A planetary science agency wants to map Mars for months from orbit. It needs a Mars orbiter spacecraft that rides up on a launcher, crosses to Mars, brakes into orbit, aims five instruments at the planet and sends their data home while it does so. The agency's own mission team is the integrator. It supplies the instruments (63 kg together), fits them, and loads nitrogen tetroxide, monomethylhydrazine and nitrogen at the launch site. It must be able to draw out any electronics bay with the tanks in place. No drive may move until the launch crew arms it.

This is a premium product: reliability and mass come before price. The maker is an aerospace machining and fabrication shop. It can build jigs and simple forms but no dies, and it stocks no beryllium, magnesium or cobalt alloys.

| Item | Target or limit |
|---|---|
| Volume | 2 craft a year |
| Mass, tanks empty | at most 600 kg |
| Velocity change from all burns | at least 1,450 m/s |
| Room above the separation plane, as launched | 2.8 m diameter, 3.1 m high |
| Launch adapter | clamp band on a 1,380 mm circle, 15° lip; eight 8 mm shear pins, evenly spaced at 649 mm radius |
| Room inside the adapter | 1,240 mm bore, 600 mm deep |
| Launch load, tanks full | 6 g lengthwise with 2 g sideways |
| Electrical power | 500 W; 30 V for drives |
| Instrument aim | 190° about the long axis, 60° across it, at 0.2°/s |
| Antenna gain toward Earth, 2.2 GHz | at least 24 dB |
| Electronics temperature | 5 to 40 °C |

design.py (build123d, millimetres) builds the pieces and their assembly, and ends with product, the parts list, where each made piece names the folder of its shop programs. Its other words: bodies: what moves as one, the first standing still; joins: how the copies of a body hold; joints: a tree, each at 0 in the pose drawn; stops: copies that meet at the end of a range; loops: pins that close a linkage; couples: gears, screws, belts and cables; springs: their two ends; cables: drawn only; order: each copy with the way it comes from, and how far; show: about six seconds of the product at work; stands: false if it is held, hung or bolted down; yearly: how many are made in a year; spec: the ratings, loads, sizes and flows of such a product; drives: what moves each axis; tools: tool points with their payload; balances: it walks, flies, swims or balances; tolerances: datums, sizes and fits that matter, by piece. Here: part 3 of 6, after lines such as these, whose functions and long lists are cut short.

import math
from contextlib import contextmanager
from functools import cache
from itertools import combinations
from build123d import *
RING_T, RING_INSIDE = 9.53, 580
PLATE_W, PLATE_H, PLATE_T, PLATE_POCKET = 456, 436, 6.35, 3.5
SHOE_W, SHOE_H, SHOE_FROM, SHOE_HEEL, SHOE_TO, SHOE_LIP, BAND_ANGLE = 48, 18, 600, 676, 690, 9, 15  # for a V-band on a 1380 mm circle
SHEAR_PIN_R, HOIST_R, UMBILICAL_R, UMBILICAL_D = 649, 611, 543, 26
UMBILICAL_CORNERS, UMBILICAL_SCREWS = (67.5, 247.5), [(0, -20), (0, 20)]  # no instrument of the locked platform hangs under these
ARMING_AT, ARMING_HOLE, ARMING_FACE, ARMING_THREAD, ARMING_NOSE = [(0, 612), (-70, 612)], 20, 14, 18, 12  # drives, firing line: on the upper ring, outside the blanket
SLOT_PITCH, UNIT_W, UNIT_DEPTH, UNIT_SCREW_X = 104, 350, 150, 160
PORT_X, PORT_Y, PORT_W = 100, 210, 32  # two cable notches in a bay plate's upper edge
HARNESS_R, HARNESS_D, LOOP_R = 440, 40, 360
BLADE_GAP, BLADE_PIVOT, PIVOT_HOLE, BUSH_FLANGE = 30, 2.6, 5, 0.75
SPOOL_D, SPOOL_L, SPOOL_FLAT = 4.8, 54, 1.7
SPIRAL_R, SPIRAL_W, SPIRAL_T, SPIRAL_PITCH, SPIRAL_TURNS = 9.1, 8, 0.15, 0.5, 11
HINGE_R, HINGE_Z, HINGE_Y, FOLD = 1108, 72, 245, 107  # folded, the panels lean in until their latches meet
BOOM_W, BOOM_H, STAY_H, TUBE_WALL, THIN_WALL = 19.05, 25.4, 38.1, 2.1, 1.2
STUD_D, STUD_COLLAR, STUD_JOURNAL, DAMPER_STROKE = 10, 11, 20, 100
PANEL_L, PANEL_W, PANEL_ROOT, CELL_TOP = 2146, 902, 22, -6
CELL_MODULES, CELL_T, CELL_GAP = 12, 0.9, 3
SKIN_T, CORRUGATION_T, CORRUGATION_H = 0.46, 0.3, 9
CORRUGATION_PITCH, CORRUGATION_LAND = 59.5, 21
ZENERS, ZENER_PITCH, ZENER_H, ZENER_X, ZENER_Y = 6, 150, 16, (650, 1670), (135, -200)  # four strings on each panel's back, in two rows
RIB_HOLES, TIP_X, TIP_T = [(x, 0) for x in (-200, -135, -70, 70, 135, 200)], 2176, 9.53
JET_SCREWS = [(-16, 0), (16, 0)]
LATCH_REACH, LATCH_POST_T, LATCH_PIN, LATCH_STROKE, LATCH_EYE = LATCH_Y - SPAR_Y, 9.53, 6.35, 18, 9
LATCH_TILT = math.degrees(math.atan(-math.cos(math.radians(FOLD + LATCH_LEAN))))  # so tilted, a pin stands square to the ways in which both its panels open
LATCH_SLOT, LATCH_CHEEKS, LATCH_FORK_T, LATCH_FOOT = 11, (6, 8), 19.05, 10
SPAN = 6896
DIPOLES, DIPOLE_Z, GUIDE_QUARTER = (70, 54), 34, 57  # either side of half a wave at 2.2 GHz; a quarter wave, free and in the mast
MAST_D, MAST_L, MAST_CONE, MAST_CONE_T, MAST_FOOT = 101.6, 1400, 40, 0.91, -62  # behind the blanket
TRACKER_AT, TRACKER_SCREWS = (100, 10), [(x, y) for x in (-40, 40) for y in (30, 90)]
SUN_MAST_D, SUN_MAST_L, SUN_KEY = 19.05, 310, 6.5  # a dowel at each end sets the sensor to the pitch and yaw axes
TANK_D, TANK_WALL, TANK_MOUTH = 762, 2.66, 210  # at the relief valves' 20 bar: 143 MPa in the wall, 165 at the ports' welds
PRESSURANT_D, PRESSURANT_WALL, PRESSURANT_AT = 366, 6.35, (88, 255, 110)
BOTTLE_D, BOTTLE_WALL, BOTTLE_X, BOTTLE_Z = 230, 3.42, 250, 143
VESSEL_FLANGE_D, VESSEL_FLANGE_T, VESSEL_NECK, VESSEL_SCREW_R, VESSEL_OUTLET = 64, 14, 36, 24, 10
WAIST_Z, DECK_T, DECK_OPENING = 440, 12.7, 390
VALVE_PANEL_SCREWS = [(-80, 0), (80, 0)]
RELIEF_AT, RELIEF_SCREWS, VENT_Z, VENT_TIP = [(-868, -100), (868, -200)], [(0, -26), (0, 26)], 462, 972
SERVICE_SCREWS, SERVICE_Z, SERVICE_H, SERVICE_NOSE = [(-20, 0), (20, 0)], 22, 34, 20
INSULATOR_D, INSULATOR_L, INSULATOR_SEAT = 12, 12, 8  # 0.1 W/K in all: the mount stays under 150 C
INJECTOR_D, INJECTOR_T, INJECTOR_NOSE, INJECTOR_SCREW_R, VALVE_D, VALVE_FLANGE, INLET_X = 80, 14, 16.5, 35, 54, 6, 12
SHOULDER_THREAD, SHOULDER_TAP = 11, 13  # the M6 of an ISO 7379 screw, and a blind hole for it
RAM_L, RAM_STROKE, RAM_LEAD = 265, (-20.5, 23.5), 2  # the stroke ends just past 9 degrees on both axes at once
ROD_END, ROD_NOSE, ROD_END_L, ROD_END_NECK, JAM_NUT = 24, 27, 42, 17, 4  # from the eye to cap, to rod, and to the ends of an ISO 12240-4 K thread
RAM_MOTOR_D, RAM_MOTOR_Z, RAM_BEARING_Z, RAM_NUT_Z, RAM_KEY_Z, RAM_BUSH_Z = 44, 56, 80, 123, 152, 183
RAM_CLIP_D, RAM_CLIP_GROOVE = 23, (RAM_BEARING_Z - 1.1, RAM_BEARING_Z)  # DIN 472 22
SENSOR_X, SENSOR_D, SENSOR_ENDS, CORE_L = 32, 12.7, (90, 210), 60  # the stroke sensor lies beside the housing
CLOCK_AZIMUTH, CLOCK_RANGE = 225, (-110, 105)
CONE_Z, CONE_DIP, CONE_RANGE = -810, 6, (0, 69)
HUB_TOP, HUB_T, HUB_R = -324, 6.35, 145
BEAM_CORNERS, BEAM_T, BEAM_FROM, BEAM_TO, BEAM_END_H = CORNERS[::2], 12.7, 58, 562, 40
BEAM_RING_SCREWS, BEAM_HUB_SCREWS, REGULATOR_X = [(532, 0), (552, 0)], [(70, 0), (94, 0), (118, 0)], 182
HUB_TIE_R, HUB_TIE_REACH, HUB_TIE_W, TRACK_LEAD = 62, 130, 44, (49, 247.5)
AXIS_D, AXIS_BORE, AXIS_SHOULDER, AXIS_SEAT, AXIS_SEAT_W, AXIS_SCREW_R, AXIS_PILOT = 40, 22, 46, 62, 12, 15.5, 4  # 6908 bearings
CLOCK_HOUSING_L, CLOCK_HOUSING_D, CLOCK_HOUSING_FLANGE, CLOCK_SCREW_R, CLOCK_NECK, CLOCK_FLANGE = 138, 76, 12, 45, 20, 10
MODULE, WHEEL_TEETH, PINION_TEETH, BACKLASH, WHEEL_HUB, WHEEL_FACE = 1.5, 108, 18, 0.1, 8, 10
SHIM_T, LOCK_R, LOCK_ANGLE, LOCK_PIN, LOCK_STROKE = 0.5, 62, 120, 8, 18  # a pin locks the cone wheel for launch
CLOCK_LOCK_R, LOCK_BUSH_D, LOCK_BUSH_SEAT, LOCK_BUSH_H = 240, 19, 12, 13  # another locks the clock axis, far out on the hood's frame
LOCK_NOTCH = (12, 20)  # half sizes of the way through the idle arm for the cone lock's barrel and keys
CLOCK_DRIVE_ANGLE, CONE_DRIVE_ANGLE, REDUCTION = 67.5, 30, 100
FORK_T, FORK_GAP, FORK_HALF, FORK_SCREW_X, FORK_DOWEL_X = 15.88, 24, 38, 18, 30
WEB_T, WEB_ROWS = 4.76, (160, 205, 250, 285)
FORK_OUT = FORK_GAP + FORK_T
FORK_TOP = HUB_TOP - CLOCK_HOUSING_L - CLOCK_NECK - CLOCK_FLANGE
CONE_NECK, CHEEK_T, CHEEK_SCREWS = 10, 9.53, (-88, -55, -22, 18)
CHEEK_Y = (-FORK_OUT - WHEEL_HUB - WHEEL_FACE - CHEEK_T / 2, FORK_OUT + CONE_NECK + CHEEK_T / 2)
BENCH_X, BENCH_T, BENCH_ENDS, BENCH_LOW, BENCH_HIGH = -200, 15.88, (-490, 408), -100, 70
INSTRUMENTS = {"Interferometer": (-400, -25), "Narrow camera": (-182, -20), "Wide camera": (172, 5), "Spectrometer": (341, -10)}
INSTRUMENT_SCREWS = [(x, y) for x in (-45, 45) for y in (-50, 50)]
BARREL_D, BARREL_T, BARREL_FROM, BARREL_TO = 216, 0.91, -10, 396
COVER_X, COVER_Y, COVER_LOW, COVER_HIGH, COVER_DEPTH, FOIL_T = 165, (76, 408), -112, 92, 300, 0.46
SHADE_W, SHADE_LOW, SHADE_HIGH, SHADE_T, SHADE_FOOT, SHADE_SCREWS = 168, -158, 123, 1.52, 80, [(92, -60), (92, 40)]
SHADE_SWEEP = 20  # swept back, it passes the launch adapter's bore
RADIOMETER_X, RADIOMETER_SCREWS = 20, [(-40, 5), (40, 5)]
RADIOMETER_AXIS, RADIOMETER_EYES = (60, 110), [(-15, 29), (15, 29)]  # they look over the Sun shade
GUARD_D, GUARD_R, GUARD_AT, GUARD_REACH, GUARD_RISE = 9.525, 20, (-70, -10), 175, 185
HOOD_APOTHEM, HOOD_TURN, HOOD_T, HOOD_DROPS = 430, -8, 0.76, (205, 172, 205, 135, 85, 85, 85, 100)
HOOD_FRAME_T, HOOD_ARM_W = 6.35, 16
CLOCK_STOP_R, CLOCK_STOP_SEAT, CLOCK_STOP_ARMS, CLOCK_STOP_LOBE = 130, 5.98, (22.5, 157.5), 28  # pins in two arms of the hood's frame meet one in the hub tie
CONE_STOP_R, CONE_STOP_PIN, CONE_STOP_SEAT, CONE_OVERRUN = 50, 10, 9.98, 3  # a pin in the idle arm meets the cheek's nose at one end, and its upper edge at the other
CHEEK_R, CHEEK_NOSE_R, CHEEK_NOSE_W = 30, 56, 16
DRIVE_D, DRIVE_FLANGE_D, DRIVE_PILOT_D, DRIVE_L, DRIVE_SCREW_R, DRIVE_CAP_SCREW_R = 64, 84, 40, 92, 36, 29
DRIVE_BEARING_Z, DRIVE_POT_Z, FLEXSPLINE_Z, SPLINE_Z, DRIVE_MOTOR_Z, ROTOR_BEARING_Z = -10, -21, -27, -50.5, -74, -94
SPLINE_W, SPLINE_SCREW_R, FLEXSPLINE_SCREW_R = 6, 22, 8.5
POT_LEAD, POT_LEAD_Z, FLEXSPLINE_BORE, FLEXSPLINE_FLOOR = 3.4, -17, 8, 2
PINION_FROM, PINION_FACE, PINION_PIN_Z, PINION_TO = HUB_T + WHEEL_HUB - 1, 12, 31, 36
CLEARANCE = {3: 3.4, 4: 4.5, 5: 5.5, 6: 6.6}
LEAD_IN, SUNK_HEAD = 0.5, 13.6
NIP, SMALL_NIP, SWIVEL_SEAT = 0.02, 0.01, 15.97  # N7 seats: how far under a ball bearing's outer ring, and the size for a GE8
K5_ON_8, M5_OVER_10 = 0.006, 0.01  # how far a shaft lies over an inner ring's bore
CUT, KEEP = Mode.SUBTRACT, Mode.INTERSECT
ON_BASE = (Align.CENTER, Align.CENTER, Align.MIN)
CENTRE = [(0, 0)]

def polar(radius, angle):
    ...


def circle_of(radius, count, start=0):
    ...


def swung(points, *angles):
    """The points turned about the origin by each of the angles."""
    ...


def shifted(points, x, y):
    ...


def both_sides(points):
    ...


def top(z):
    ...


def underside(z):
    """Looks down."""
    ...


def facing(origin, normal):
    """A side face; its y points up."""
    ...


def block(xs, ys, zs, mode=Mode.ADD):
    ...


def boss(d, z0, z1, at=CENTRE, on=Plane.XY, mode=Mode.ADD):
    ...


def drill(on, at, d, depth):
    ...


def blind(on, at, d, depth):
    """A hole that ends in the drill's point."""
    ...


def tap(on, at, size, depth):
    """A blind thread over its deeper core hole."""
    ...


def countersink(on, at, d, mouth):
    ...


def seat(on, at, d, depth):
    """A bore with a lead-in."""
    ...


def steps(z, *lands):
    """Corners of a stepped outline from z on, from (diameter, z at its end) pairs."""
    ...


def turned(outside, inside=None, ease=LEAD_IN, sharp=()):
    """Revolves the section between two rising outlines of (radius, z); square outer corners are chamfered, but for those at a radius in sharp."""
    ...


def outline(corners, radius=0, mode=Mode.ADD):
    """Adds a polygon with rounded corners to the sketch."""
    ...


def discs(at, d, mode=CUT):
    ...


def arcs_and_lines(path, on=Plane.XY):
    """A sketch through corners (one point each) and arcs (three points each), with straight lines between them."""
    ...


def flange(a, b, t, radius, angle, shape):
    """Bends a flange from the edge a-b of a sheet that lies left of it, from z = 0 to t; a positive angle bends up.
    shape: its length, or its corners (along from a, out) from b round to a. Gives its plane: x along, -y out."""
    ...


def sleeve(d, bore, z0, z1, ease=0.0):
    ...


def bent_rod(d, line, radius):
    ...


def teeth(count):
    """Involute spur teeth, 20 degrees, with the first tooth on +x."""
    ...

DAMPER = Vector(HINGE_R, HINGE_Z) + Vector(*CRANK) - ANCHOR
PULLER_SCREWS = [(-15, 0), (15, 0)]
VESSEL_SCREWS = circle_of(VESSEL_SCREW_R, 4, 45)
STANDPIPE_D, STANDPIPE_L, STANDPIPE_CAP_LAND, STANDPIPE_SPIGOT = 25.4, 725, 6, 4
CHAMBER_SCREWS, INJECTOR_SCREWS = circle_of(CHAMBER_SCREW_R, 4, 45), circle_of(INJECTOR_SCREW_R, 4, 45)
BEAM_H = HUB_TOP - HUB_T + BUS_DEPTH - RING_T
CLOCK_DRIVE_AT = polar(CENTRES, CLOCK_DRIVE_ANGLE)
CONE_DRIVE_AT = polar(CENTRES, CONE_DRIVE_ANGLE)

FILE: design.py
DRIVE_SCREWS, CLOCK_SCREWS = circle_of(DRIVE_SCREW_R, 4, 45), circle_of(CLOCK_SCREW_R, 8)
AXIS_SCREWS, AXIS_DOWELS = circle_of(AXIS_SCREW_R, 4, 45), circle_of(AXIS_SCREW_R, 2)
REGULATOR_SCREWS = [(0, -18), (0, 18)]
HOOD_LOCK = HOOD_TURN - 67.5
CLOCK_LOCK_TURN = CLOCK_AZIMUTH + HOOD_LOCK
CLOCK_LOCK_AT = polar(CLOCK_LOCK_R, CLOCK_LOCK_TURN)
CONE_LOCK_AT = polar(LOCK_R, LOCK_ANGLE - CONE_DIP)
CLOCK_STOPS = [polar(CLOCK_STOP_R, HOOD_TURN + arm) for arm in CLOCK_STOP_ARMS]
CLOCK_STOP_TURN = CLOCK_AZIMUTH + HOOD_TURN + (sum(CLOCK_STOP_ARMS) + sum(CLOCK_RANGE)) / 2 - 180
CLOCK_STOP_AT = polar(CLOCK_STOP_R, CLOCK_STOP_TURN)
CONE_STOP_TURN = 90 + math.degrees(math.acos((CHEEK_R + CONE_STOP_PIN / 2) / CONE_STOP_R)) - CONE_DIP - CONE_RANGE[1] - CONE_OVERRUN
CONE_STOP_AT = polar(CONE_STOP_R, 180 - CONE_STOP_TURN)  # on the idle arm's outer face
CHEEK_NOSE_TURN = CONE_STOP_TURN + CONE_DIP + CONE_RANGE[0] - CONE_OVERRUN - math.degrees(math.asin(CONE_STOP_PIN / 2 / CONE_STOP_R))


def make_platform_beam():
    with BuildPart() as beam:
        with BuildSketch():
            outline([(BEAM_FROM, 0), (BEAM_TO, 0), (BEAM_TO, BEAM_END_H), (405, BEAM_END_H), (128, BEAM_H), (BEAM_FROM, BEAM_H)], 3)
            for x, y, d in ((112, 58, 66), (205, 47, 64), (282, 37, 46), (342, 29, 28)):
                discs([(x, y)], d)
        extrude(amount=BEAM_T / 2, both=True)
        tap(Plane.XZ, BEAM_RING_SCREWS, 5, 12)
        tap(Plane.XZ, BEAM_HUB_SCREWS, 6, 17)
        tap(Plane.ZX.offset(BEAM_H), [(y, x) for x, y in BEAM_HUB_SCREWS], 6, 15)
    return beam.part


def make_platform_hub():
    """Carries the clock bearing, its drive and the attitude gas"""
    with BuildPart() as hub:
        with BuildSketch():
            Circle(HUB_R)
            SlotCenterToCenter(2 * BOTTLE_X, 80)
            discs(swung(BEAM_HUB_SCREWS, *BEAM_CORNERS), CLEARANCE[6])
            discs(CLOCK_SCREWS, CLEARANCE[5])
            discs(shifted(swung(DRIVE_SCREWS, CLOCK_DRIVE_ANGLE), *CLOCK_DRIVE_AT), CLEARANCE[4])
            discs(swung(shifted(VESSEL_SCREWS, BOTTLE_X, 0), 0, 180), CLEARANCE[6])
            discs(swung(shifted(REGULATOR_SCREWS, REGULATOR_X, 0), 0, 180), CLEARANCE[5])
            discs([(-BOTTLE_X, 0), (BOTTLE_X, 0)], 10)
            discs([polar(102, 247.5), polar(102, 157.5), polar(102, 337.5)], 56)
        extrude(amount=HUB_T)
        seat(top(HUB_T), CENTRE, CLOCK_HOUSING_D, HUB_T)
        seat(top(HUB_T), [CLOCK_DRIVE_AT], DRIVE_PILOT_D, HUB_T)
    return hub.part


def make_hub_tie():
    """Joins the beams' lower edges and holds the clock housing's lower end, so that hub and tie take a tilt as push and pull"""
    half, reach, lobe = HUB_TIE_W / 2, CLOCK_LOCK_R + 24, CLOCK_STOP_LOBE / 2
    with BuildPart() as tie:
        with BuildSketch():
            Circle(HUB_TIE_R)
            for corner in BEAM_CORNERS:
                outline(swung([(0, -half), (HUB_TIE_REACH, -half), (HUB_TIE_REACH, half), (0, half)], corner), 6)
            outline(swung([(0, -40), (reach, -16), (reach, 16), (0, 40)], CLOCK_LOCK_TURN), 6)
            outline(swung([(0, -lobe), (CLOCK_STOP_R + lobe, -lobe), (CLOCK_STOP_R + lobe, lobe), (0, lobe)], CLOCK_STOP_TURN), 6)
            discs(swung(BEAM_HUB_SCREWS, *BEAM_CORNERS), CLEARANCE[6])
            discs(shifted(swung(PULLER_SCREWS, CLOCK_LOCK_TURN), *CLOCK_LOCK_AT), 4)
            discs([CLOCK_LOCK_AT], LOCK_PIN)
            discs([CLOCK_STOP_AT], CLOCK_STOP_SEAT)
            discs([polar(*TRACK_LEAD)], 5.5)
        extrude(amount=RING_T)
        countersink(underside(0), [(x, -y) for x, y in swung(BEAM_HUB_SCREWS, *BEAM_CORNERS)], CLEARANCE[6], SUNK_HEAD)
        seat(top(RING_T), CENTRE, CLOCK_HOUSING_D - 2, RING_T)
    return tie.part


def make_clock_housing():
    """A pair of bearings at each end"""
    bottom, pair = -CLOCK_HOUSING_L, 2 * AXIS_SEAT_W
    with BuildPart() as housing:
        turned(steps(bottom, (CLOCK_HOUSING_D - 2.04, -HUB_T - CLOCK_HOUSING_FLANGE), (102, -HUB_T), (CLOCK_HOUSING_D - 0.04, 0)),
               steps(bottom, (AXIS_SEAT - NIP, bottom + pair), (AXIS_SEAT - 5, -pair), (AXIS_SEAT - NIP, 0)))
        drill(top(-HUB_T), CLOCK_SCREWS, 5, CLOCK_HOUSING_FLANGE)
    return housing.part


def journals(shoulder, rings):
    """The rings at the shoulder are pressed on; the others slide on, and are bonded once the shim has set their preload."""
    return (AXIS_SHOULDER, shoulder), (AXIS_D + M5_OVER_10, shoulder + rings * AXIS_SEAT_W), (AXIS_D - 0.03, AXIS_PILOT)


def shaft_end(on):
    """Four screws, and two dowels that take the torque."""
    tap(on, AXIS_SCREWS, 4, 13)
    blind(on, AXIS_DOWELS, 4.98, 13)


FORK_SCREWS = both_sides([(k * FORK_SCREW_X, FORK_GAP + FORK_T / 2) for k in (-1, 0, 1)])
FORK_DOWELS = both_sides([(k * FORK_DOWEL_X, FORK_GAP + FORK_T / 2) for k in (-1, 1)])
WEB_SCREWS = [(side * (FORK_GAP + FORK_T / 2), y) for side in (-1, 1) for y in WEB_ROWS]


def make_clock_shaft():
    bottom = FORK_TOP - HUB_TOP
    with BuildPart() as shaft:
        turned(steps(bottom, (100, bottom + CLOCK_FLANGE), *journals(-CLOCK_HOUSING_L, 2)), steps(bottom, (AXIS_BORE, AXIS_PILOT)))
        shaft_end(top(AXIS_PILOT))
        drill(top(bottom + CLOCK_FLANGE), FORK_SCREWS, CLEARANCE[6], CLOCK_FLANGE)
        drill(top(bottom + CLOCK_FLANGE), FORK_DOWELS, 5.02, CLOCK_FLANGE)
    return shaft.part


def make_cone_shaft():
    shoulder = -2 * FORK_OUT
    with BuildPart() as shaft:
        turned(steps(shoulder - CONE_NECK, *journals(shoulder, 1)), steps(shoulder - CONE_NECK, (AXIS_BORE, AXIS_PILOT)))
        shaft_end(top(AXIS_PILOT))
        shaft_end(underside(shoulder - CONE_NECK))
    return shaft.part


WHEEL_WINDOWS = circle_of(51, 6, 30)


def make_scan_wheel():
    end = WHEEL_HUB + WHEEL_FACE
    with BuildPart() as wheel:
        turned(steps(SHIM_T, (AXIS_SHOULDER + 1, WHEEL_HUB), (140, end)), steps(SHIM_T, (AXIS_D, AXIS_PILOT), (AXIS_BORE, end)), sharp=(70,))
        drill(top(end), WHEEL_WINDOWS, 25, WHEEL_FACE)
        seat(top(end), [polar(LOCK_R, LOCK_ANGLE)], LOCK_BUSH_SEAT, WHEEL_FACE)
        drill(top(end), AXIS_SCREWS, CLEARANCE[4], end)
        drill(top(end), AXIS_DOWELS, 5.02, end)
        with BuildSketch(top(WHEEL_HUB)):
            add(teeth(WHEEL_TEETH))
            Circle(70, mode=CUT)
        extrude(amount=WHEEL_FACE)
    return wheel.part


def make_wheel_bush():
    """Takes the lock pin in the cone wheel, whose aluminium would seize on it."""
    with BuildPart() as bush:
        turned(steps(0, (LOCK_BUSH_SEAT + 0.04, WHEEL_FACE)), steps(0, (LOCK_PIN, WHEEL_FACE)))
    return bush.part


def make_scan_pinion():
    with BuildPart() as pinion:
        turned(steps(HUB_T - 0.35, (16, PINION_FROM), (21, PINION_TO)), steps(HUB_T - 0.35, (12, PINION_TO)))
        with BuildSketch(top(PINION_FROM)):
            add(teeth(PINION_TEETH))
            Circle(7, mode=CUT)
        extrude(amount=PINION_FACE)
        drill(Plane.YZ.offset(11), [(0, PINION_PIN_Z)], 2.98, 22)
    return pinion.part

def fork_arm(drive):
    """One arm of the fork under the clock shaft, about the cone axis, with its outer face on z = 0. Two dowels set its seat in line with the other's"""
    height = FORK_TOP - CONE_Z
    with BuildPart() as arm:
        with BuildSketch():
            outline([(-FORK_HALF, 0), (FORK_HALF, 0), (FORK_HALF, height), (-FORK_HALF, height)])
            Circle(FORK_HALF)
            if drive:
                outline([(0, 0), polar(FORK_HALF, -60), shifted([polar(44, -60)], *CONE_DRIVE_AT)[0], shifted([polar(44, 50)], *CONE_DRIVE_AT)[0], (FORK_HALF, 142), (0, 142)])
                discs([CONE_DRIVE_AT], 88, Mode.ADD)
                discs(shifted(swung(DRIVE_SCREWS, CONE_DRIVE_ANGLE), *CONE_DRIVE_AT), CLEARANCE[4])
            else:  # a spent cone lock comes out through this notch, and a live one goes in
                (x, y), (wide, high) = CONE_LOCK_AT, LOCK_NOTCH
                outline([(-x - wide, y - high), (2 * FORK_HALF, y - high), (2 * FORK_HALF, y + high), (-x - wide, y + high)], 6, CUT)
                discs([CONE_STOP_AT], CONE_STOP_SEAT)
            with Locations((0, 228)):
                SlotCenterToCenter(80, 40, rotation=90, mode=CUT)
        extrude(amount=-FORK_T)
        seat(top(0), CENTRE, AXIS_SEAT - NIP, AXIS_SEAT_W)
        drill(top(0), CENTRE, AXIS_SEAT - 5, FORK_T)
        if drive:
            boss(DRIVE_FLANGE_D + 10, -FORK_T, -HUB_T, [CONE_DRIVE_AT], mode=CUT)
            seat(top(0), [CONE_DRIVE_AT], DRIVE_PILOT_D, HUB_T)
            drill(top(0), [CONE_LOCK_AT], LOCK_PIN, FORK_T)
            tap(underside(-FORK_T), [(x, -y) for x, y in shifted(swung(PULLER_SCREWS, 90), *CONE_LOCK_AT)], 4, 8)
        tap(Plane.ZX.offset(height), [(-FORK_T / 2, k * FORK_SCREW_X) for k in (-1, 0, 1)], 6, 20)
        blind(Plane.ZX.offset(height), [(-FORK_T / 2, k * FORK_DOWEL_X) for k in (-1, 1)], 4.98, 11)
        front = 1 if drive else -1
        tap(Plane((front * FORK_HALF, 0, -FORK_T / 2), x_dir=(0, 1, 0), z_dir=(front, 0, 0)), [(y, 0) for y in WEB_ROWS], 5, 12.5)
    return arm.part


def make_drive_arm():
    return fork_arm(drive=True)


def make_idle_arm():
    return fork_arm(drive=False)


def make_fork_web():
    """Braces the two arms against each other"""
    with BuildPart() as web:
        with BuildSketch():
            with Locations((0, (WEB_ROWS[0] + WEB_ROWS[-1]) / 2)):
                RectangleRounded(2 * FORK_OUT, WEB_ROWS[-1] - WEB_ROWS[0] + 24, 4)
            discs(WEB_SCREWS, CLEARANCE[5])
        extrude(amount=WEB_T)
    return web.part


def make_platform_cheek():
    with BuildPart() as cheek:
        with BuildSketch():
            outline([(BENCH_X, BENCH_LOW), polar(CHEEK_R, -78), (0, CHEEK_R), (BENCH_X, CHEEK_R)])
            Circle(CHEEK_R)
            outline(swung([(0, -CHEEK_NOSE_W), (CHEEK_NOSE_R, -CHEEK_NOSE_W), (CHEEK_NOSE_R, 0), (0, 0)], CHEEK_NOSE_TURN), 4)
            discs(CENTRE, AXIS_BORE)
            discs(AXIS_SCREWS, CLEARANCE[4])
            discs([(-144, -24)], 58)
            discs([(-78, -12)], 46)
        extrude(amount=CHEEK_T / 2, both=True)
        drill(top(CHEEK_T / 2), AXIS_DOWELS, 5.02, CHEEK_T)
        tap(facing((BENCH_X, 0, 0), (-1, 0, 0)), [(-z, 0) for z in CHEEK_SCREWS], 5, 16)
    return cheek.part


BENCH_SCREWS = [p for at in INSTRUMENTS.values() for p in shifted(INSTRUMENT_SCREWS, *at)]
BENCH_CHEEK_SCREWS = [(y, z) for y in CHEEK_Y for z in CHEEK_SCREWS]


def make_platform_bench():
    """The instruments stand on its front face, z = 0; the notch clears the fork"""
    (left, right), notch = BENCH_ENDS, FORK_OUT + 5
    with BuildPart() as bench:
        with BuildSketch():
            outline([(left, BENCH_LOW), (right, BENCH_LOW), (right, BENCH_HIGH), (notch, BENCH_HIGH), (notch, -8), (-notch, -8), (-notch, BENCH_HIGH), (left, BENCH_HIGH)], 6)
            discs(BENCH_SCREWS + BENCH_CHEEK_SCREWS, CLEARANCE[5])
            discs(list(INSTRUMENTS.values()), 50)
        extrude(amount=-BENCH_T)
    return bench.part


def make_hood_frame():
    """Its wide arm carries the bush of the clock axis's launch lock"""
    reach = CLOCK_LOCK_R + 20
    with BuildPart() as frame:
        with BuildSketch():
            Circle(56)
            with PolarLocations(0, 8, HOOD_TURN - 22.5):
                Rectangle(HOOD_APOTHEM + 20, HOOD_ARM_W, align=(Align.MIN, Align.CENTER))
            outline(swung([(0, -40), (reach, -16), (reach, 16), (0, 40)], HOOD_LOCK))
            discs(CENTRE, AXIS_SHOULDER + 4)
            discs(FORK_SCREWS, CLEARANCE[6])
            discs(FORK_DOWELS, 5.02)
            discs(CLOCK_STOPS, CLOCK_STOP_SEAT)
        extrude(amount=HOOD_FRAME_T)
        seat(top(HOOD_FRAME_T), [polar(CLOCK_LOCK_R, HOOD_LOCK)], LOCK_BUSH_SEAT, HOOD_FRAME_T)
    return frame.part


def make_lock_bush():
    with BuildPart() as bush:
        turned(steps(-6, (LOCK_BUSH_SEAT + 0.04, 0), (LOCK_BUSH_D, LOCK_BUSH_H)), steps(-6, (LOCK_PIN, LOCK_BUSH_H)))
    return bush.part


def make_platform_hood():
    corners = circle_of(HOOD_APOTHEM / math.cos(math.radians(22.5)), 8, HOOD_TURN - 22.5)
    with BuildPart() as hood:
        with BuildSketch():
            outline(corners)
            discs(CENTRE, AXIS_SHOULDER + 4)
            discs(FORK_SCREWS, CLEARANCE[6])
            discs(FORK_DOWELS, CLEARANCE[5])
        extrude(amount=HOOD_T)
        for k in range(8):
            a, b = Vector(*corners[k]), Vector(*corners[(k + 1) % 8])
            a, b = a + (b - a).normalized(), b - (b - a).normalized()
            flange(tuple(a)[:2], tuple(b)[:2], HOOD_T, 2, -90, [((b - a).length, HOOD_DROPS[(k + 1) % 8]), (0, HOOD_DROPS[k])])
    return hood.part


def make_camera_barrel():
    with BuildPart() as barrel:
        add(sleeve(BARREL_D + 2 * BARREL_T, BARREL_D, 0, BARREL_TO - BARREL_FROM))
        block((0, BARREL_D), (-0.1, 0.1), (0, BARREL_TO - BARREL_FROM), CUT)  # welded seam
    return barrel.part


def make_camera_rim():
    with BuildPart() as rim:
        turned(steps(-30, (BARREL_D + 12, 5)), steps(-30, (BARREL_D + 2 * BARREL_T + 0.2, 0), (BARREL_D - 14, 5)))
    return rim.part


def make_instrument_cover():
    """Wraps the wide-angle camera and the spectrometer; its inside is z = 0."""
    (left, right), bend = COVER_Y, 1
    low, high = COVER_LOW + bend, COVER_HIGH - bend
    with BuildPart() as cover:
        with BuildSketch():
            outline([(left, low), (right, low), (right, high), (left, high)])
            with Locations(INSTRUMENTS["Wide camera"]):
                RectangleRounded(84, 92, 28, mode=CUT)
            with Locations((right - 22, -10)):
                SlotOverall(150, 12, rotation=90, mode=CUT)
        extrude(amount=FOIL_T)
        flange((left + 2, low), (right, low), FOIL_T, bend, -90, COVER_DEPTH / 2)
        flange((right, high), (left + 2, high), FOIL_T, bend, -90, COVER_DEPTH / 2)
        flange((left, high - 2), (left, low + 2), FOIL_T, bend, -90, 70)
    return cover.part


def make_sun_shade():
    """Keeps the Sun off the spectrometer's slit. Its foot lies on the spectrometer's side, with x pointing back from the bench's axis."""
    front, high, low, corner = 2 - COVER_X, COVER_HIGH - 6, COVER_LOW + 6, 26
    leaf = [(0, SHADE_LOW + corner), (corner, SHADE_LOW), (SHADE_W - 2 * corner, SHADE_LOW), (SHADE_W, SHADE_LOW + 1.5 * corner),
            (SHADE_W, SHADE_HIGH - corner), (SHADE_W - corner, SHADE_HIGH), (corner / 2, SHADE_HIGH), (0, SHADE_HIGH - corner / 2)]
    with BuildPart() as shade:
        with BuildSketch():
            outline([(front, low), (-SHADE_FOOT, low), (-SHADE_FOOT, high), (front, high)])
            discs([(-x, y) for x, y in SHADE_SCREWS], CLEARANCE[4])
        extrude(amount=SHADE_T)
        flange((front, high), (front, low), SHADE_T, 2, 90 + SHADE_SWEEP, [(high - y, out) for out, y in leaf])
    return shade.part


GUARD = [(-15, 0, 0), (GUARD_REACH, 0, 0), (GUARD_REACH - 25, GUARD_RISE, 0), (GUARD_REACH - 85, GUARD_RISE - 30, 0)]


def make_blanket_guard():
    return bent_rod(GUARD_D, GUARD, GUARD_R)


# ================================================================ scan actuator
SPLINE_SCREWS, FLEXSPLINE_SCREWS, DRIVE_CAP_SCREWS = circle_of(SPLINE_SCREW_R, 4), circle_of(FLEXSPLINE_SCREW_R, 4), circle_of(DRIVE_CAP_SCREW_R, 3)


def make_drive_housing():
    spline = SPLINE_Z + SPLINE_W
    with BuildPart() as housing:
        turned(steps(-DRIVE_L, (DRIVE_D, -8), (DRIVE_FLANGE_D, 0), (DRIVE_PILOT_D - 0.04, 6)),
               steps(-DRIVE_L, (52, DRIVE_MOTOR_Z + 16), (50, spline), (38, DRIVE_BEARING_Z - 3), (24, DRIVE_BEARING_Z), (28 - NIP, 6)), ease=0.4)
        drill(top(0), DRIVE_SCREWS, 4, 8)
        tap(underside(spline), SPLINE_SCREWS, 3, 7)
        tap(underside(-DRIVE_L), DRIVE_CAP_SCREWS, 3, 7)
        drill(Plane.YZ.offset(DRIVE_D / 2), [(0, POT_LEAD_Z)], POT_LEAD, DRIVE_D / 2)  # potted lead-through of the fine potentiometer
    return housing.part


def make_drive_cap():
    """The groove takes a 48 x 2 O-ring."""
    back, face = -DRIVE_L - 6, ROTOR_BEARING_Z + 10
    with BuildPart() as cap:
        turned(steps(back, (DRIVE_D, -DRIVE_L), (51.95, -DRIVE_L + 2.5), (48.8, -DRIVE_L + 5.2), (51.95, face)),
               [(0, back), (0, ROTOR_BEARING_Z - 1.5)] + steps(ROTOR_BEARING_Z - 1.5, (13, ROTOR_BEARING_Z), (16 - SMALL_NIP, face)), ease=0.4)
        drill(top(-DRIVE_L), DRIVE_CAP_SCREWS, CLEARANCE[3], 6)
        drill(top(face), [(-19, 0)], 6.6, face - back)  # potted lead-through
    return cap.part


def make_output_shaft():
    """Its spigot centres the flexspline."""
    with BuildPart() as shaft:
        turned(steps(FLEXSPLINE_Z - FLEXSPLINE_FLOOR, (FLEXSPLINE_BORE - 0.02, FLEXSPLINE_Z), (23.96, DRIVE_BEARING_Z - 3.5), (16, DRIVE_BEARING_Z), (12 + M5_OVER_10, 6), (11.97, PINION_TO)))
        tap(underside(FLEXSPLINE_Z), FLEXSPLINE_SCREWS, 3, 7)
        drill(Plane.YZ.offset(6), [(0, PINION_PIN_Z)], 2.98, 12)
    return shaft.part


def make_rotor_shaft():
    with BuildPart() as shaft:
        turned(steps(ROTOR_BEARING_Z, (8 + K5_ON_8, ROTOR_BEARING_Z + 10), (10.5, DRIVE_MOTOR_Z), (7.97, SPLINE_Z + SPLINE_W)), ease=0.4)
    return shaft.part


# ================================================================ standard parts
def hex_socket(z, across, depth):
    with BuildSketch(top(z)) as socket:
        RegularPolygon(across / 2, 6, major_radius=False)
    extrude(socket.sketch, -depth, mode=CUT)


def shank(size, length):
    return [(size / 2 - 0.12 * size, -length), (size / 2, 0.12 * size - length)]


def cap_screw(size, length):
    head, key = {3: (5.5, 2.5), 4: (7, 3), 5: (8.5, 4), 6: (10, 5)}[size]
    with BuildPart() as screw:  # ISO 4762
        turned(shank(size, length) + steps(0, (size, 0))[:1] + steps(0, (head, size)), ease=0)
        hex_socket(size, key, 0.55 * size)
    return screw.part


def button_screw(size, length):
    head, key = {4: (7.6, 2.5), 5: (9.5, 3), 6: (10.5, 4)}[size]
    with BuildPart() as screw:  # ISO 7380
        turned(shank(size, length) + [(size / 2, 0), (head / 2, 0), (head / 2, 0.12 * size), (0.22 * head, 0.55 * size)], ease=0)
        hex_socket(0.55 * size, key, 0.35 * size)
    return screw.part


def sunk_screw(length):
    with BuildPart() as screw:  # ISO 10642 M6
        turned(shank(6, length) + [(3, -3.72), (6.72, 0)], ease=0)
        hex_socket(0, 4, 2.5)
    return screw.part


def shoulder_screw(length):
    with BuildPart() as screw:  # ISO 7379, 8 mm shoulder, M6
        turned(steps(-length - SHOULDER_THREAD, (6, -length), (7.98, 0), (12.8, 5.5)), ease=0)
        hex_socket(5.5, 4, 3)
    return screw.part


def dowel(d, length):
    return sleeve(d, 0, 0, length, 0.1 * d)


def e_clip(groove):
    with BuildPart() as clip:  # DIN 6799
        add(sleeve(2 * groove, groove, 0, {6: 0.7, 8: 1}[groove]))
        block((0, 2 * groove), (-0.45 * groove, 0.45 * groove), (0, 1), CUT)
    return clip.part


def lock_nut(size):
    across, body, high = {4: (7, 3.2, 5), 5: (8, 4.7, 6.2)}[size]
    with BuildPart() as nut:  # ISO 10511
        with BuildSketch():
            RegularPolygon(across / 2, 6, major_radius=False)
        extrude(amount=body)
        boss(across - 0.5, body, high)
        drill(top(high), CENTRE, size, high)
    return nut.part


def make_circlip():
    with BuildPart() as clip:  # DIN 472 22
        add(sleeve(RAM_CLIP_D, 18, RAM_BEARING_Z - 1, RAM_BEARING_Z))
        block((0, RAM_CLIP_D), (-2.5, 2.5), RAM_CLIP_GROOVE, CUT)
    return clip.part


def o_ring(bore):
    with BuildPart() as ring:
        Torus(bore / 2 + 1, 1)
    return ring.part


def make_louvre_bush():
    with BuildPart() as bush:
        turned(steps(-BUSH_FLANGE, (7.5, 0), (PIVOT_HOLE + 0.04, 3 - BUSH_FLANGE)), steps(-BUSH_FLANGE, (3, 3 - BUSH_FLANGE)), ease=0)
    return bush.part


def make_edge_grommet():
    """Lines a bay plate's cable notch"""
    high = 4 * (PLATE_H / 2 - PORT_Y)
    with BuildPart() as grommet:
        for grow, z0, z1 in ((0, 0, PLATE_T), (3, PLATE_T, PLATE_T + 1.5)):
            with BuildSketch(top(z0)):
                RectangleRounded(PORT_W + 2 * grow, high + 2 * grow, 4 + grow)
                RectangleRounded(PORT_W - 3, high - 3, 2.5, mode=CUT)
                Rectangle(2 * PORT_W, high, align=(Align.CENTER, Align.MAX), mode=KEEP)
            extrude(amount=z1 - z0)
    return grommet.part


def grommet(bore, length):
    with BuildPart() as bush:  # for a 12 mm hole
        turned(steps(-length, (12.3, 0), (16, 1.5)), steps(-length, (bore, 1.5)), ease=0)
    return bush.part


BEARINGS = {"688": (8, 10.6, 16, 5), "608": (8, 12.5, 22, 7), "6001": (12, 17.1, 28, 8), "6908": (AXIS_D, 48, AXIS_SEAT, AXIS_SEAT_W)}


def inner_ring(code):
    bore, race, _, width = BEARINGS[code]
    return sleeve(race, bore, 0, width)


def outer_ring(code):
    _, race, outside, width = BEARINGS[code]
    return sleeve(outside, race + 0.1, 0, width)


def swivel_ball(d, width):
    with BuildPart() as ball:
        Sphere(d / 2)
        Box(d, d, width, mode=KEEP)
        Cylinder(4, width, mode=CUT)
    return ball.part


def make_swivel_race():
    with BuildPart() as race:  # GE8
        Cylinder(8, 5)
        Sphere(6.6, mode=CUT)
    return race.part


def make_rod_end():
    with BuildPart() as end:  # ISO 12240-4, series K, M8 male
        boss(24, -4.5, 4.5, on=Plane.XZ)
        boss(8, 0, ROD_END_L)
        Sphere(8.05, mode=CUT)
    return end.part


def make_jam_nut():
    with BuildPart() as nut:  # ISO 4035 M8
        with BuildSketch():
            RegularPolygon(6.5, 6, major_radius=False)
            Circle(4, mode=CUT)
        extrude(amount=JAM_NUT)
    return nut.part


# ================================================================ bought units: their outsides, to catalogue or estimated sizes
UNITS = {  # slots taken, grams, what it is
    "Booster regulator": (2, 7000, "booster regulator, 25-50 V to 56 V, 250 W"),
    "Inverter": (2, 6000, "inverter and 30 V converter, 50 V 2.4 kHz and 400 Hz, 250 W"),
    "Sequencer": (2, 10500, "central computer and sequencer, 512 words, 20 W"),
    "Gyro unit": (1, 7000, "three gyros, accelerometer and autopilot, 25 W"),
    "Telemetry unit": (2, 10000, "flight telemetry unit, 15 W"),
    "Command unit": (1, 5000, "command decoder, 3 W"),
    "Pyro unit": (1, 4000, "pyrotechnic firing unit with arming relay, its common firing line brought out to an arming plug, 2 W"),
    "Tape recorder": (3, 11000, "eight-track tape recorder, 180 Mbit, 22 W"),
    "Radio": (2, 16000, "S-band receiver and exciters, 32 W"),
    "Amplifier": (1, 5000, "travelling-wave tube amplifier, 20 W"),
    "Camera electronics": (2, 8000, "television electronics, 32 W"),
    "Data unit": (2, 6500, "science data automation unit, 20 W"),
    "Battery": (4, 28000, "nickel-cadmium battery, 26 cells, 31 V, 20 Ah, with 25 A fuse, thermistor and charger"),
}


def unit_rows(slots):
    return [SLOT_PITCH * (k - (slots - 1) / 2) for k in range(slots)]


def bay_unit(name):
    """A stack of modules with their sockets toward the harness"""
    slots = UNITS[name][0]
    half, rows = slots * SLOT_PITCH / 2 - 4, unit_rows(slots)
    with BuildPart() as unit:
        block((-UNIT_W / 2, UNIT_W / 2), (-half, half), (12 - UNIT_DEPTH, 0))
        if name == "Battery":
            for y in (-half / 2, half / 2):
                with Locations((0, y, 6 - UNIT_DEPTH)), GridLocations(26, 0, 13, 1):
                    Box(23, half - 30, 12)
        elif name == "Tape recorder":
            boss(170, -UNIT_DEPTH, 12 - UNIT_DEPTH, [(-75, -58), (75, 58)])
        else:
            for y in rows:
                with Locations((0, y, 6 - UNIT_DEPTH)), GridLocations(110, 46, 3, 2):
                    Box(56, 15, 12)
        drill(top(0), [(x, y) for x in (-UNIT_SCREW_X, UNIT_SCREW_X) for y in rows], 5, 12)
    return unit.part


def make_ring_harness():
    with BuildPart() as harness:
        with BuildSketch(Plane.XZ), Locations((HARNESS_R, 0)):
            RegularPolygon(HARNESS_D / 2, 8, major_radius=False, rotation=22.5)
        revolve(axis=Axis.Z)
    return harness.part


def make_umbilical_socket():
    """Pulls off the adapter's plug at separation"""
    with BuildPart() as socket:
        block((-15, 15), (-26, 26), (0, 4))
        boss(UMBILICAL_D - 0.6, -RING_T - SHOE_H + 2, 30)
        drill(underside(-RING_T - SHOE_H + 2), CENTRE, UMBILICAL_D - 4, 10)
        drill(top(4), UMBILICAL_SCREWS, CLEARANCE[4], 4)
    return socket.part


def make_arming_socket():
    """One is for the drives' 30 V supply, one for the pyrotechnic firing line: the line ends on two of its pins, and goes on from two others"""
    with BuildPart() as socket:
        block((-28, 28), (-12, 12), (0, 6))
        block((-13, 13), (-12, ARMING_FACE), (0, SERVICE_H + 2))
        boss(ARMING_THREAD, ARMING_FACE, ARMING_FACE + ARMING_NOSE, [(SERVICE_Z, 0)], Plane.ZX)
        drill(top(6), SERVICE_SCREWS, CLEARANCE[5], 6)
    return socket.part


def make_arming_plug():
    """Bridges those pins. It is screwed on last before launch and wire locked, and flies with the craft"""
    with BuildPart() as plug:
        turned(steps(0, (24, 16), (20, 28)))
        drill(underside(0), CENTRE, ARMING_THREAD, ARMING_NOSE + 1)
    return plug.part


def make_bimetal_spiral():
    """Its D-shaped eye is keyed on the spool, its outer tab lies under the spine. The active layer is inside: warmth unwinds it and opens the blades"""
    first = SPIRAL_R - SPIRAL_TURNS * SPIRAL_PITCH
    with BuildPart() as spiral:
        with BuildSketch(Plane.YZ):
            for k in range(2 * SPIRAL_TURNS + 1):
                centre, r = Vector(k % 2 * SPIRAL_PITCH / 2, 0), first + k * SPIRAL_PITCH / 2
                sweep_by = 90 if k == 2 * SPIRAL_TURNS else 180
                edge = lambda radius: [centre + Vector(*polar(radius, 180 * k + sweep_by * n / 2)) for n in range(3)]
                add(arcs_and_lines([edge(r), edge(r - SPIRAL_T)[::-1]]))
            with Locations((SPOOL_D / 2, 0)):
                Rectangle(first - SPOOL_D / 2, SPIRAL_T, align=Align.MIN)
            for grow, mode in ((SPIRAL_T + 0.02, Mode.ADD), (0.02, CUT)):
                with BuildSketch(mode=mode):
                    Circle(SPOOL_D / 2 + grow)
                    with Locations((0, SPOOL_FLAT + grow)):
                        Rectangle(SPOOL_D, SPOOL_D, align=(Align.CENTER, Align.MIN), mode=CUT)
            with Locations((0, SPIRAL_R)):
                Rectangle(6, SPIRAL_T, align=Align.MAX)
        extrude(amount=SPIRAL_W / 2, both=True)
    return spiral.part


def make_panel_corrugation():
    high, half, waves = CORRUGATION_H - CORRUGATION_T, CORRUGATION_LAND / 2, int(PANEL_L // CORRUGATION_PITCH)
    line = [(0, 0)]
    for middle in (CORRUGATION_PITCH * (k + 0.5) for k in range(waves)):
        line += [(middle - half - high, 0), (middle - half, high), (middle + half, high), (middle + half + high, 0)]
    line.append((CORRUGATION_PITCH * waves, 0))
    with BuildPart() as sheet:
        with BuildSketch(Plane.XZ):
            outline(line + [(x, z + CORRUGATION_T) for x, z in line[::-1]])
        extrude(amount=PANEL_W / 2 - 2, both=True)
    return sheet.part


def make_cell_module():
    with BuildPart() as module:
        Box(PANEL_L / CELL_MODULES - CELL_GAP, PANEL_W - 8, CELL_T, align=ON_BASE)
    return module.part


ZENER_STUDS = [(ZENER_PITCH * (k - (ZENERS - 1) / 2), 0) for k in range(ZENERS)]


def make_zener_string():
    """Lies across its panel's leads, ahead of the blocking diodes; its bar spreads the surplus of a cold panel into the corrugation"""
    with BuildPart() as string:
        block((-ZENERS * ZENER_PITCH / 2, ZENERS * ZENER_PITCH / 2), (-12, 12), (-3, 0))
        boss(17, -ZENER_H, -3, ZENER_STUDS)
    return string.part


def damper_eye(x):
    boss(20, -9.8, 9.8, [(x, 0)])
    boss(STUD_D, -10, 10, [(x, 0)], mode=CUT)


def make_damper_case():
    with BuildPart() as case:
        boss(22, 22, 160, on=Plane.YZ)
        boss(10, 6, 22, on=Plane.YZ)
        boss(8.1, 30, 160, on=Plane.YZ, mode=CUT)
        damper_eye(0)
    return case.part


def make_damper_rod():
    with BuildPart() as rod:
        boss(8, 31, DAMPER.length - 6, on=Plane.YZ)
        damper_eye(DAMPER.length)
    return rod.part


def jets(crosswise):
    """Gas valves and nozzles on an arm that points along +z."""
    reach, tip = 52, SPAN / 2 - HINGE_R - TIP_X - TIP_T / 2
    with BuildPart() as manifold:
        block((-24, 24), (-12, 12), (0, 10))
        boss(16, 10, reach)
        block((-14, 14), (-6, 34), (reach - 14, reach + 14))
        for way in [(0, 1, 0), (0, -1, 0)] + crosswise * [(1, 0, 0), (-1, 0, 0)]:
            axis = Plane((0, 14, reach), z_dir=way)
            boss(20, 0, 40, on=axis)
            with Locations(axis.offset(40)):
                Cone(3, 6, 16, align=ON_BASE)
        if crosswise:
            boss(10, reach, tip - 24, [(0, 26)])
            block((-12, 12), (14, 38), (tip - 24, tip))  # acquisition Sun sensor
        drill(underside(0), JET_SCREWS, 4, 9)
    return manifold.part


def make_pitch_jets():
    return jets(crosswise=False)


def make_roll_jets():
    return jets(crosswise=True)


def make_gas_regulator():
    with BuildPart() as regulator:
        block((-18, 18), (-26, 26), (-22, 0))
        boss(34, -70, -22)
        drill(top(0), REGULATOR_SCREWS, 5, 12)
    return regulator.part


def make_sun_gate():
    with BuildPart() as gate:
        turned([(12, 0), (12, 6), (26, 16), (26, 150), (20, 150), (20, 165)])
        drill(underside(0), CENTRE, 5, 12)
    return gate.part


def make_sun_sensor():
    with BuildPart() as sensor:
        block((-18, 18), (-18, 18), (0, 26))
        boss(9, 26, 36, [(x, y) for x in (-9, 9) for y in (-9, 9)])
        drill(top(26), CENTRE, CLEARANCE[5], 26)
        drill(underside(0), [(SUN_KEY, 0)], 3.02, 5)
    return sensor.part


def make_star_tracker():
    with BuildPart() as tracker:
        block((-55, 55), (0, 120), (12, 130))
        with BuildSketch(Plane((0, 60, 130))) as mouth:
            Rectangle(70, 90)
        extrude(mouth.sketch, 140, taper=-9)
        with BuildSketch(Plane((0, 60, 134))) as throat:
            Rectangle(66, 86)
        extrude(throat.sketch, 140, taper=-9, mode=CUT)
        drill(Plane.XZ, TRACKER_SCREWS, 5, 12)
    return tracker.part


def crossed_dipoles(z, hand=1):
    """Across the antenna's axis; one long and one short, so that they lie 90 degrees apart in phase and polarise circularly. Swapped, they give the other hand."""
    for on, length in zip((Plane.YZ, Plane.ZX), DIPOLES[::hand]):
        boss(3, -length / 2, length / 2, on=on.shift_origin((0, 0, z)))


def probe(hand):
    with BuildPart() as feed:
        turned(steps(-14, (11.8, 0), (28, 4), (9, DIPOLE_Z + 3)), ease=0)
        crossed_dipoles(DIPOLE_Z, hand)
    return feed.part


def make_antenna_probe():
    return probe(hand=1)


def make_dish_probe():
    """Left-handed: the reflection turns its wave to the right hand of horn and mast"""
    return probe(hand=-1)


def make_mast_launcher():
    """Launches the TE11 wave, which the mast passes from 1.77 GHz up"""
    floor = 15
    with BuildPart() as launcher:
        turned(steps(-22, (12, -8), (MAST_D, 0), (MAST_D - 2 * THIN_WALL - 0.2, floor), (9, floor + GUIDE_QUARTER + 3)), ease=0)
        crossed_dipoles(floor + GUIDE_QUARTER)
    return launcher.part


def flanged_barrel(length, screw):
    block((-20, 20), (-10, 10), (0, 5))
    boss(20, 5, length)
    drill(top(5), PULLER_SCREWS, CLEARANCE[screw], 5)


def puller(pin, length, screw):
    with BuildPart() as case:
        flanged_barrel(length, screw)
        boss(pin + 0.1, 0, 34, mode=CUT)
    return case.part


def make_puller_case():
    return puller(5, 48, 3)


def make_puller_pin():
    return sleeve(5, 0, -7.5, 21)


def make_lock_case():
    return puller(LOCK_PIN, 42, 4)


def make_lock_pin():
    return sleeve(LOCK_PIN - 0.05, 0, -FORK_T - WHEEL_HUB - 6, 14, LEAD_IN)


def make_latch_case():
    return puller(LATCH_PIN, 42, 4)


def make_latch_pin():
    tip = 1 - LATCH_CHEEKS[1]
    return sleeve(LATCH_PIN, 0, tip, tip + 40, LEAD_IN)


def make_boost_damper():
    """The flats of its eye lie in the slot of the next panel's fork."""
    eye = Plane(Pos(0, 0, LATCH_REACH) * Rot(0, 90 - LATCH_TILT, 0))
    with BuildPart() as damper:
        block((-20, 20), (-10, 10), (0, LATCH_FOOT))
        turned(steps(LATCH_FOOT, (20, 78), (12.7, LATCH_REACH - 30), (20, LATCH_REACH + 9)))
        for side in (-1, 1):
            with Locations(eye), Locations((0, 0, side * (LATCH_EYE / 2 + 10))):
                Box(38, 38, 20, mode=CUT)
        boss(LATCH_PIN + 0.4, -LATCH_EYE, LATCH_EYE, on=eye, mode=CUT)
        drill(top(LATCH_FOOT), PULLER_SCREWS, 4, LATCH_FOOT)
    return damper.part


def make_shim():
    return sleeve(AXIS_SHOULDER + 1, AXIS_D + 0.1, 0, SHIM_T)


def make_valve_group():
    with BuildPart() as group:
        block((-90, 90), (-32, 32), (0, 6))
        block((-68, 68), (-20, 20), (6, 36))
        boss(26, 36, 84, [(x, 0) for x in (-51, -17, 17, 51)])
        drill(top(6), VALVE_PANEL_SCREWS, CLEARANCE[5], 6)
    return group.part


def make_relief_valve():
    with BuildPart() as valve:
        block((-22, 22), (-33, 33), (0, 6))
        block((-22, 22), (-17, 17), (6, 40))
        boss(28, 40, 62, [(-4, 0)])
        drill(top(6), RELIEF_SCREWS, CLEARANCE[5], 6)
        drill(Plane.YZ.offset(22), [(0, VENT_Z - WAIST_Z)], 16, 10)
    return valve.part


def make_service_valve():
    with BuildPart() as valve:
        block((-28, 28), (-12, 12), (0, 6))
        block((-12, 12), (-12, SERVICE_NOSE), (6, SERVICE_H))
        drill(top(6), SERVICE_SCREWS, CLEARANCE[5], 6)
        drill(Plane.ZX.offset(SERVICE_NOSE), [(SERVICE_Z, 0)], 8, 12)
    return valve.part


def make_service_cap():
    with BuildPart() as cap:
        turned(steps(-10, (8, 0), (13, 18)), ease=0)
        with BuildSketch(top(18)):
            RegularPolygon(7, 6, major_radius=False)
        extrude(amount=8)
    return cap.part


def gas_vessel(d, wall, drop, plate):
    """A sphere that hangs this far under its flange; its outlet passes through the plate that carries it"""
    with BuildPart() as vessel:
        turned(steps(-drop, (VESSEL_NECK, -VESSEL_FLANGE_T), (VESSEL_FLANGE_D, 0), (9.5, plate + VESSEL_OUTLET)), ease=0)
        with Locations((0, 0, -drop)):
            Sphere(d / 2)
            Sphere(d / 2 - wall, mode=CUT)
        boss(4, -drop, plate + VESSEL_OUTLET, mode=CUT)
        drill(top(0), VESSEL_SCREWS, 6, VESSEL_FLANGE_T)
    return vessel.part


def make_pressurant_sphere():
    return gas_vessel(PRESSURANT_D, PRESSURANT_WALL, WAIST_Z - DECK_T - PRESSURANT_AT[2], DECK_T)


def make_attitude_bottle():
    return gas_vessel(BOTTLE_D, BOTTLE_WALL, BOTTLE_Z, HUB_T)


BLADDER_R, BLADDER_NECK = 366, 28


def make_bladder_clamp():
    return sleeve(BLADDER_NECK + 1.2, BLADDER_NECK - 0.04, -BLADDER_R - 7.5, -BLADDER_R - 0.5)


def make_bladder():
    with BuildPart() as bladder:
        with BuildSketch(Plane.XZ):
            Circle(BLADDER_R)
            Circle(BLADDER_R - 0.5, mode=CUT)
            with Locations((0, -BLADDER_R - 8)):
                Rectangle(BLADDER_NECK / 2, 12, align=Align.MIN)
                Rectangle(STANDPIPE_D / 2, 30, align=Align.MIN, mode=CUT)
            Rectangle(TANK_D, TANK_D, align=(Align.MIN, Align.CENTER), mode=KEEP)
        revolve(axis=Axis.Z)
    return bladder.part

def make_engine_valve():
    with BuildPart() as valve:
        turned(steps(-72, (VALVE_D, -VALVE_FLANGE), (INJECTOR_D, 0)))
        drill(top(0), INJECTOR_SCREWS, CLEARANCE[4], VALVE_FLANGE)
        boss(16, -84, -72, [(-INLET_X, 0), (INLET_X, 0)])
    return valve.part


def make_mount_insulator():
    with BuildPart() as bush:
        turned(steps(-4, (INSULATOR_SEAT - 0.1, 0), (INSULATOR_D, INSULATOR_L)), steps(-4, (CLEARANCE[5], INSULATOR_L)), ease=0)
    return bush.part


def make_ball_screw():
    with BuildPart() as screw:
        turned(steps(RAM_MOTOR_Z, (8 + K5_ON_8, RAM_BEARING_Z + 14), (12, RAM_BEARING_Z + 18), (8, RAM_NUT_Z + 45)), ease=0)
    return screw.part


def make_torque_rotor():
    with BuildPart() as rotor:
        turned(steps(RAM_MOTOR_Z, (29.4, RAM_MOTOR_Z + 19), (12, RAM_BEARING_Z)), steps(RAM_MOTOR_Z, (8.04, RAM_BEARING_Z)), ease=0)
    return rotor.part


def make_stroke_sensor():
    start, end = SENSOR_ENDS
    with BuildPart() as sensor:
        turned(steps(start, (SENSOR_D, end)), [(0, start), (0, start + 3)] + steps(start + 3, (5, end)), ease=0)
    return sensor.part


def make_stroke_core():
    """A nickel-iron slug, amid the windings at half stroke, on a non-magnetic push rod."""
    middle, arm = sum(SENSOR_ENDS) / 2, RAM_L - ROD_NOSE
    with BuildPart() as core:
        turned(steps(middle - CORE_L / 2, (4.8, middle + CORE_L / 2), (3, arm - 3), (7, arm), (4, arm + 12)), ease=0)
    return core.part


def make_flexspline():
    with BuildPart() as cup:
        turned(steps(SPLINE_Z, (36, FLEXSPLINE_Z)), steps(SPLINE_Z, (35, FLEXSPLINE_Z - FLEXSPLINE_FLOOR), (FLEXSPLINE_BORE, FLEXSPLINE_Z)), ease=0)
        drill(top(FLEXSPLINE_Z), FLEXSPLINE_SCREWS, CLEARANCE[3], FLEXSPLINE_FLOOR)
    return cup.part


def make_circular_spline():
    with BuildPart() as ring:
        add(sleeve(49.96, 36.3, SPLINE_Z, SPLINE_Z + SPLINE_W))
        drill(top(SPLINE_Z + SPLINE_W), SPLINE_SCREWS, CLEARANCE[3], SPLINE_W)
    return ring.part


def instrument_feet():
    drill(underside(0), INSTRUMENT_SCREWS, 5, 12)


def make_narrow_camera():
    with BuildPart() as camera:
        block((-86, 86), (-86, 86), (0, BARREL_FROM - BENCH_X))
        turned(steps(BARREL_FROM - BENCH_X, (BARREL_D - 0.2, 570)), ease=0)
        drill(top(570), CENTRE, BARREL_D - 20, 40)
        boss(60, 530, 545)  # secondary mirror
        instrument_feet()
    return camera.part


def make_wide_camera():
    with BuildPart() as camera:
        block((-72, 72), (-80, 80), (0, 250))
        boss(130, 250, 290)  # filter wheel
        boss(110, 290, COVER_X - BENCH_X - 2)
        drill(top(COVER_X - BENCH_X - 2), CENTRE, 70, 20)
        instrument_feet()
    return camera.part


def make_interferometer():
    with BuildPart() as instrument:
        with BuildSketch():
            with Locations((0, -25)):
                RectangleRounded(180, 200, 20)
        extrude(amount=400)
        boss(130, 400, 470, [(0, -20)])
        drill(top(470), [(0, -20)], 110, 50)
        instrument_feet()
    return instrument.part


SPECTROMETER_HALF, SPECTROMETER_Y = COVER_Y[1] - INSTRUMENTS["Spectrometer"][0], INSTRUMENTS["Spectrometer"][1]
SPECTROMETER_SIDE_HOLES = [(z - SPECTROMETER_Y, x - BENCH_X) for x, z in SHADE_SCREWS + shifted(RADIOMETER_SCREWS, RADIOMETER_X, 0)]


def make_spectrometer():
    side = Plane.YZ.offset(SPECTROMETER_HALF)
    with BuildPart() as instrument:
        block((-SPECTROMETER_HALF, SPECTROMETER_HALF), (-98, 98), (0, COVER_X - BENCH_X))
        drill(side, SPECTROMETER_SIDE_HOLES, 4, 11)
        drill(side, [(GUARD_AT[1] - SPECTROMETER_Y, GUARD_AT[0] - BENCH_X)], GUARD_D + 0.1, 15)
        instrument_feet()
    return instrument.part


def make_radiometer():
    high = RADIOMETER_AXIS[1]
    with BuildPart() as instrument:
        block((0, 6), (-8, high), (-52, 52))
        block((6, 30), (high - 30, high), (-52, 52))
        boss(100, -75, 80, [RADIOMETER_AXIS])
        drill(top(80), shifted(RADIOMETER_EYES, *RADIOMETER_AXIS), 26, 15)
        drill(Plane.YZ.offset(6), [(y, z) for z, y in RADIOMETER_SCREWS], CLEARANCE[4], 6)
    return instrument.part


# ================================================================ where each copy goes, in the order of assembly
PLACES, BODIES, JOINS, ORDER = {}, {"bus": []}, [], [[]]
JOINTS, STOPS, LOOPS, COUPLES, SPRINGS, DRIVES, CABLES = [], [], [], [], [], [], []
UP, DOWN, AHEAD, BACK, LEFT, RIGHT = (0, 0, 1), (0, 0, -1), (1, 0, 0), (-1, 0, 0), (0, 1, 0), (0, -1, 0)
HERE, OVER, UPRIGHT = Location(), Rot(180, 0, 0), Rot(90, 0, 0)


def spin(angle):
    return Rot(0, 0, angle)


def spots(points, z=0, turn=HERE):
    return [Pos(x, y, z) * turn for x, y in points]
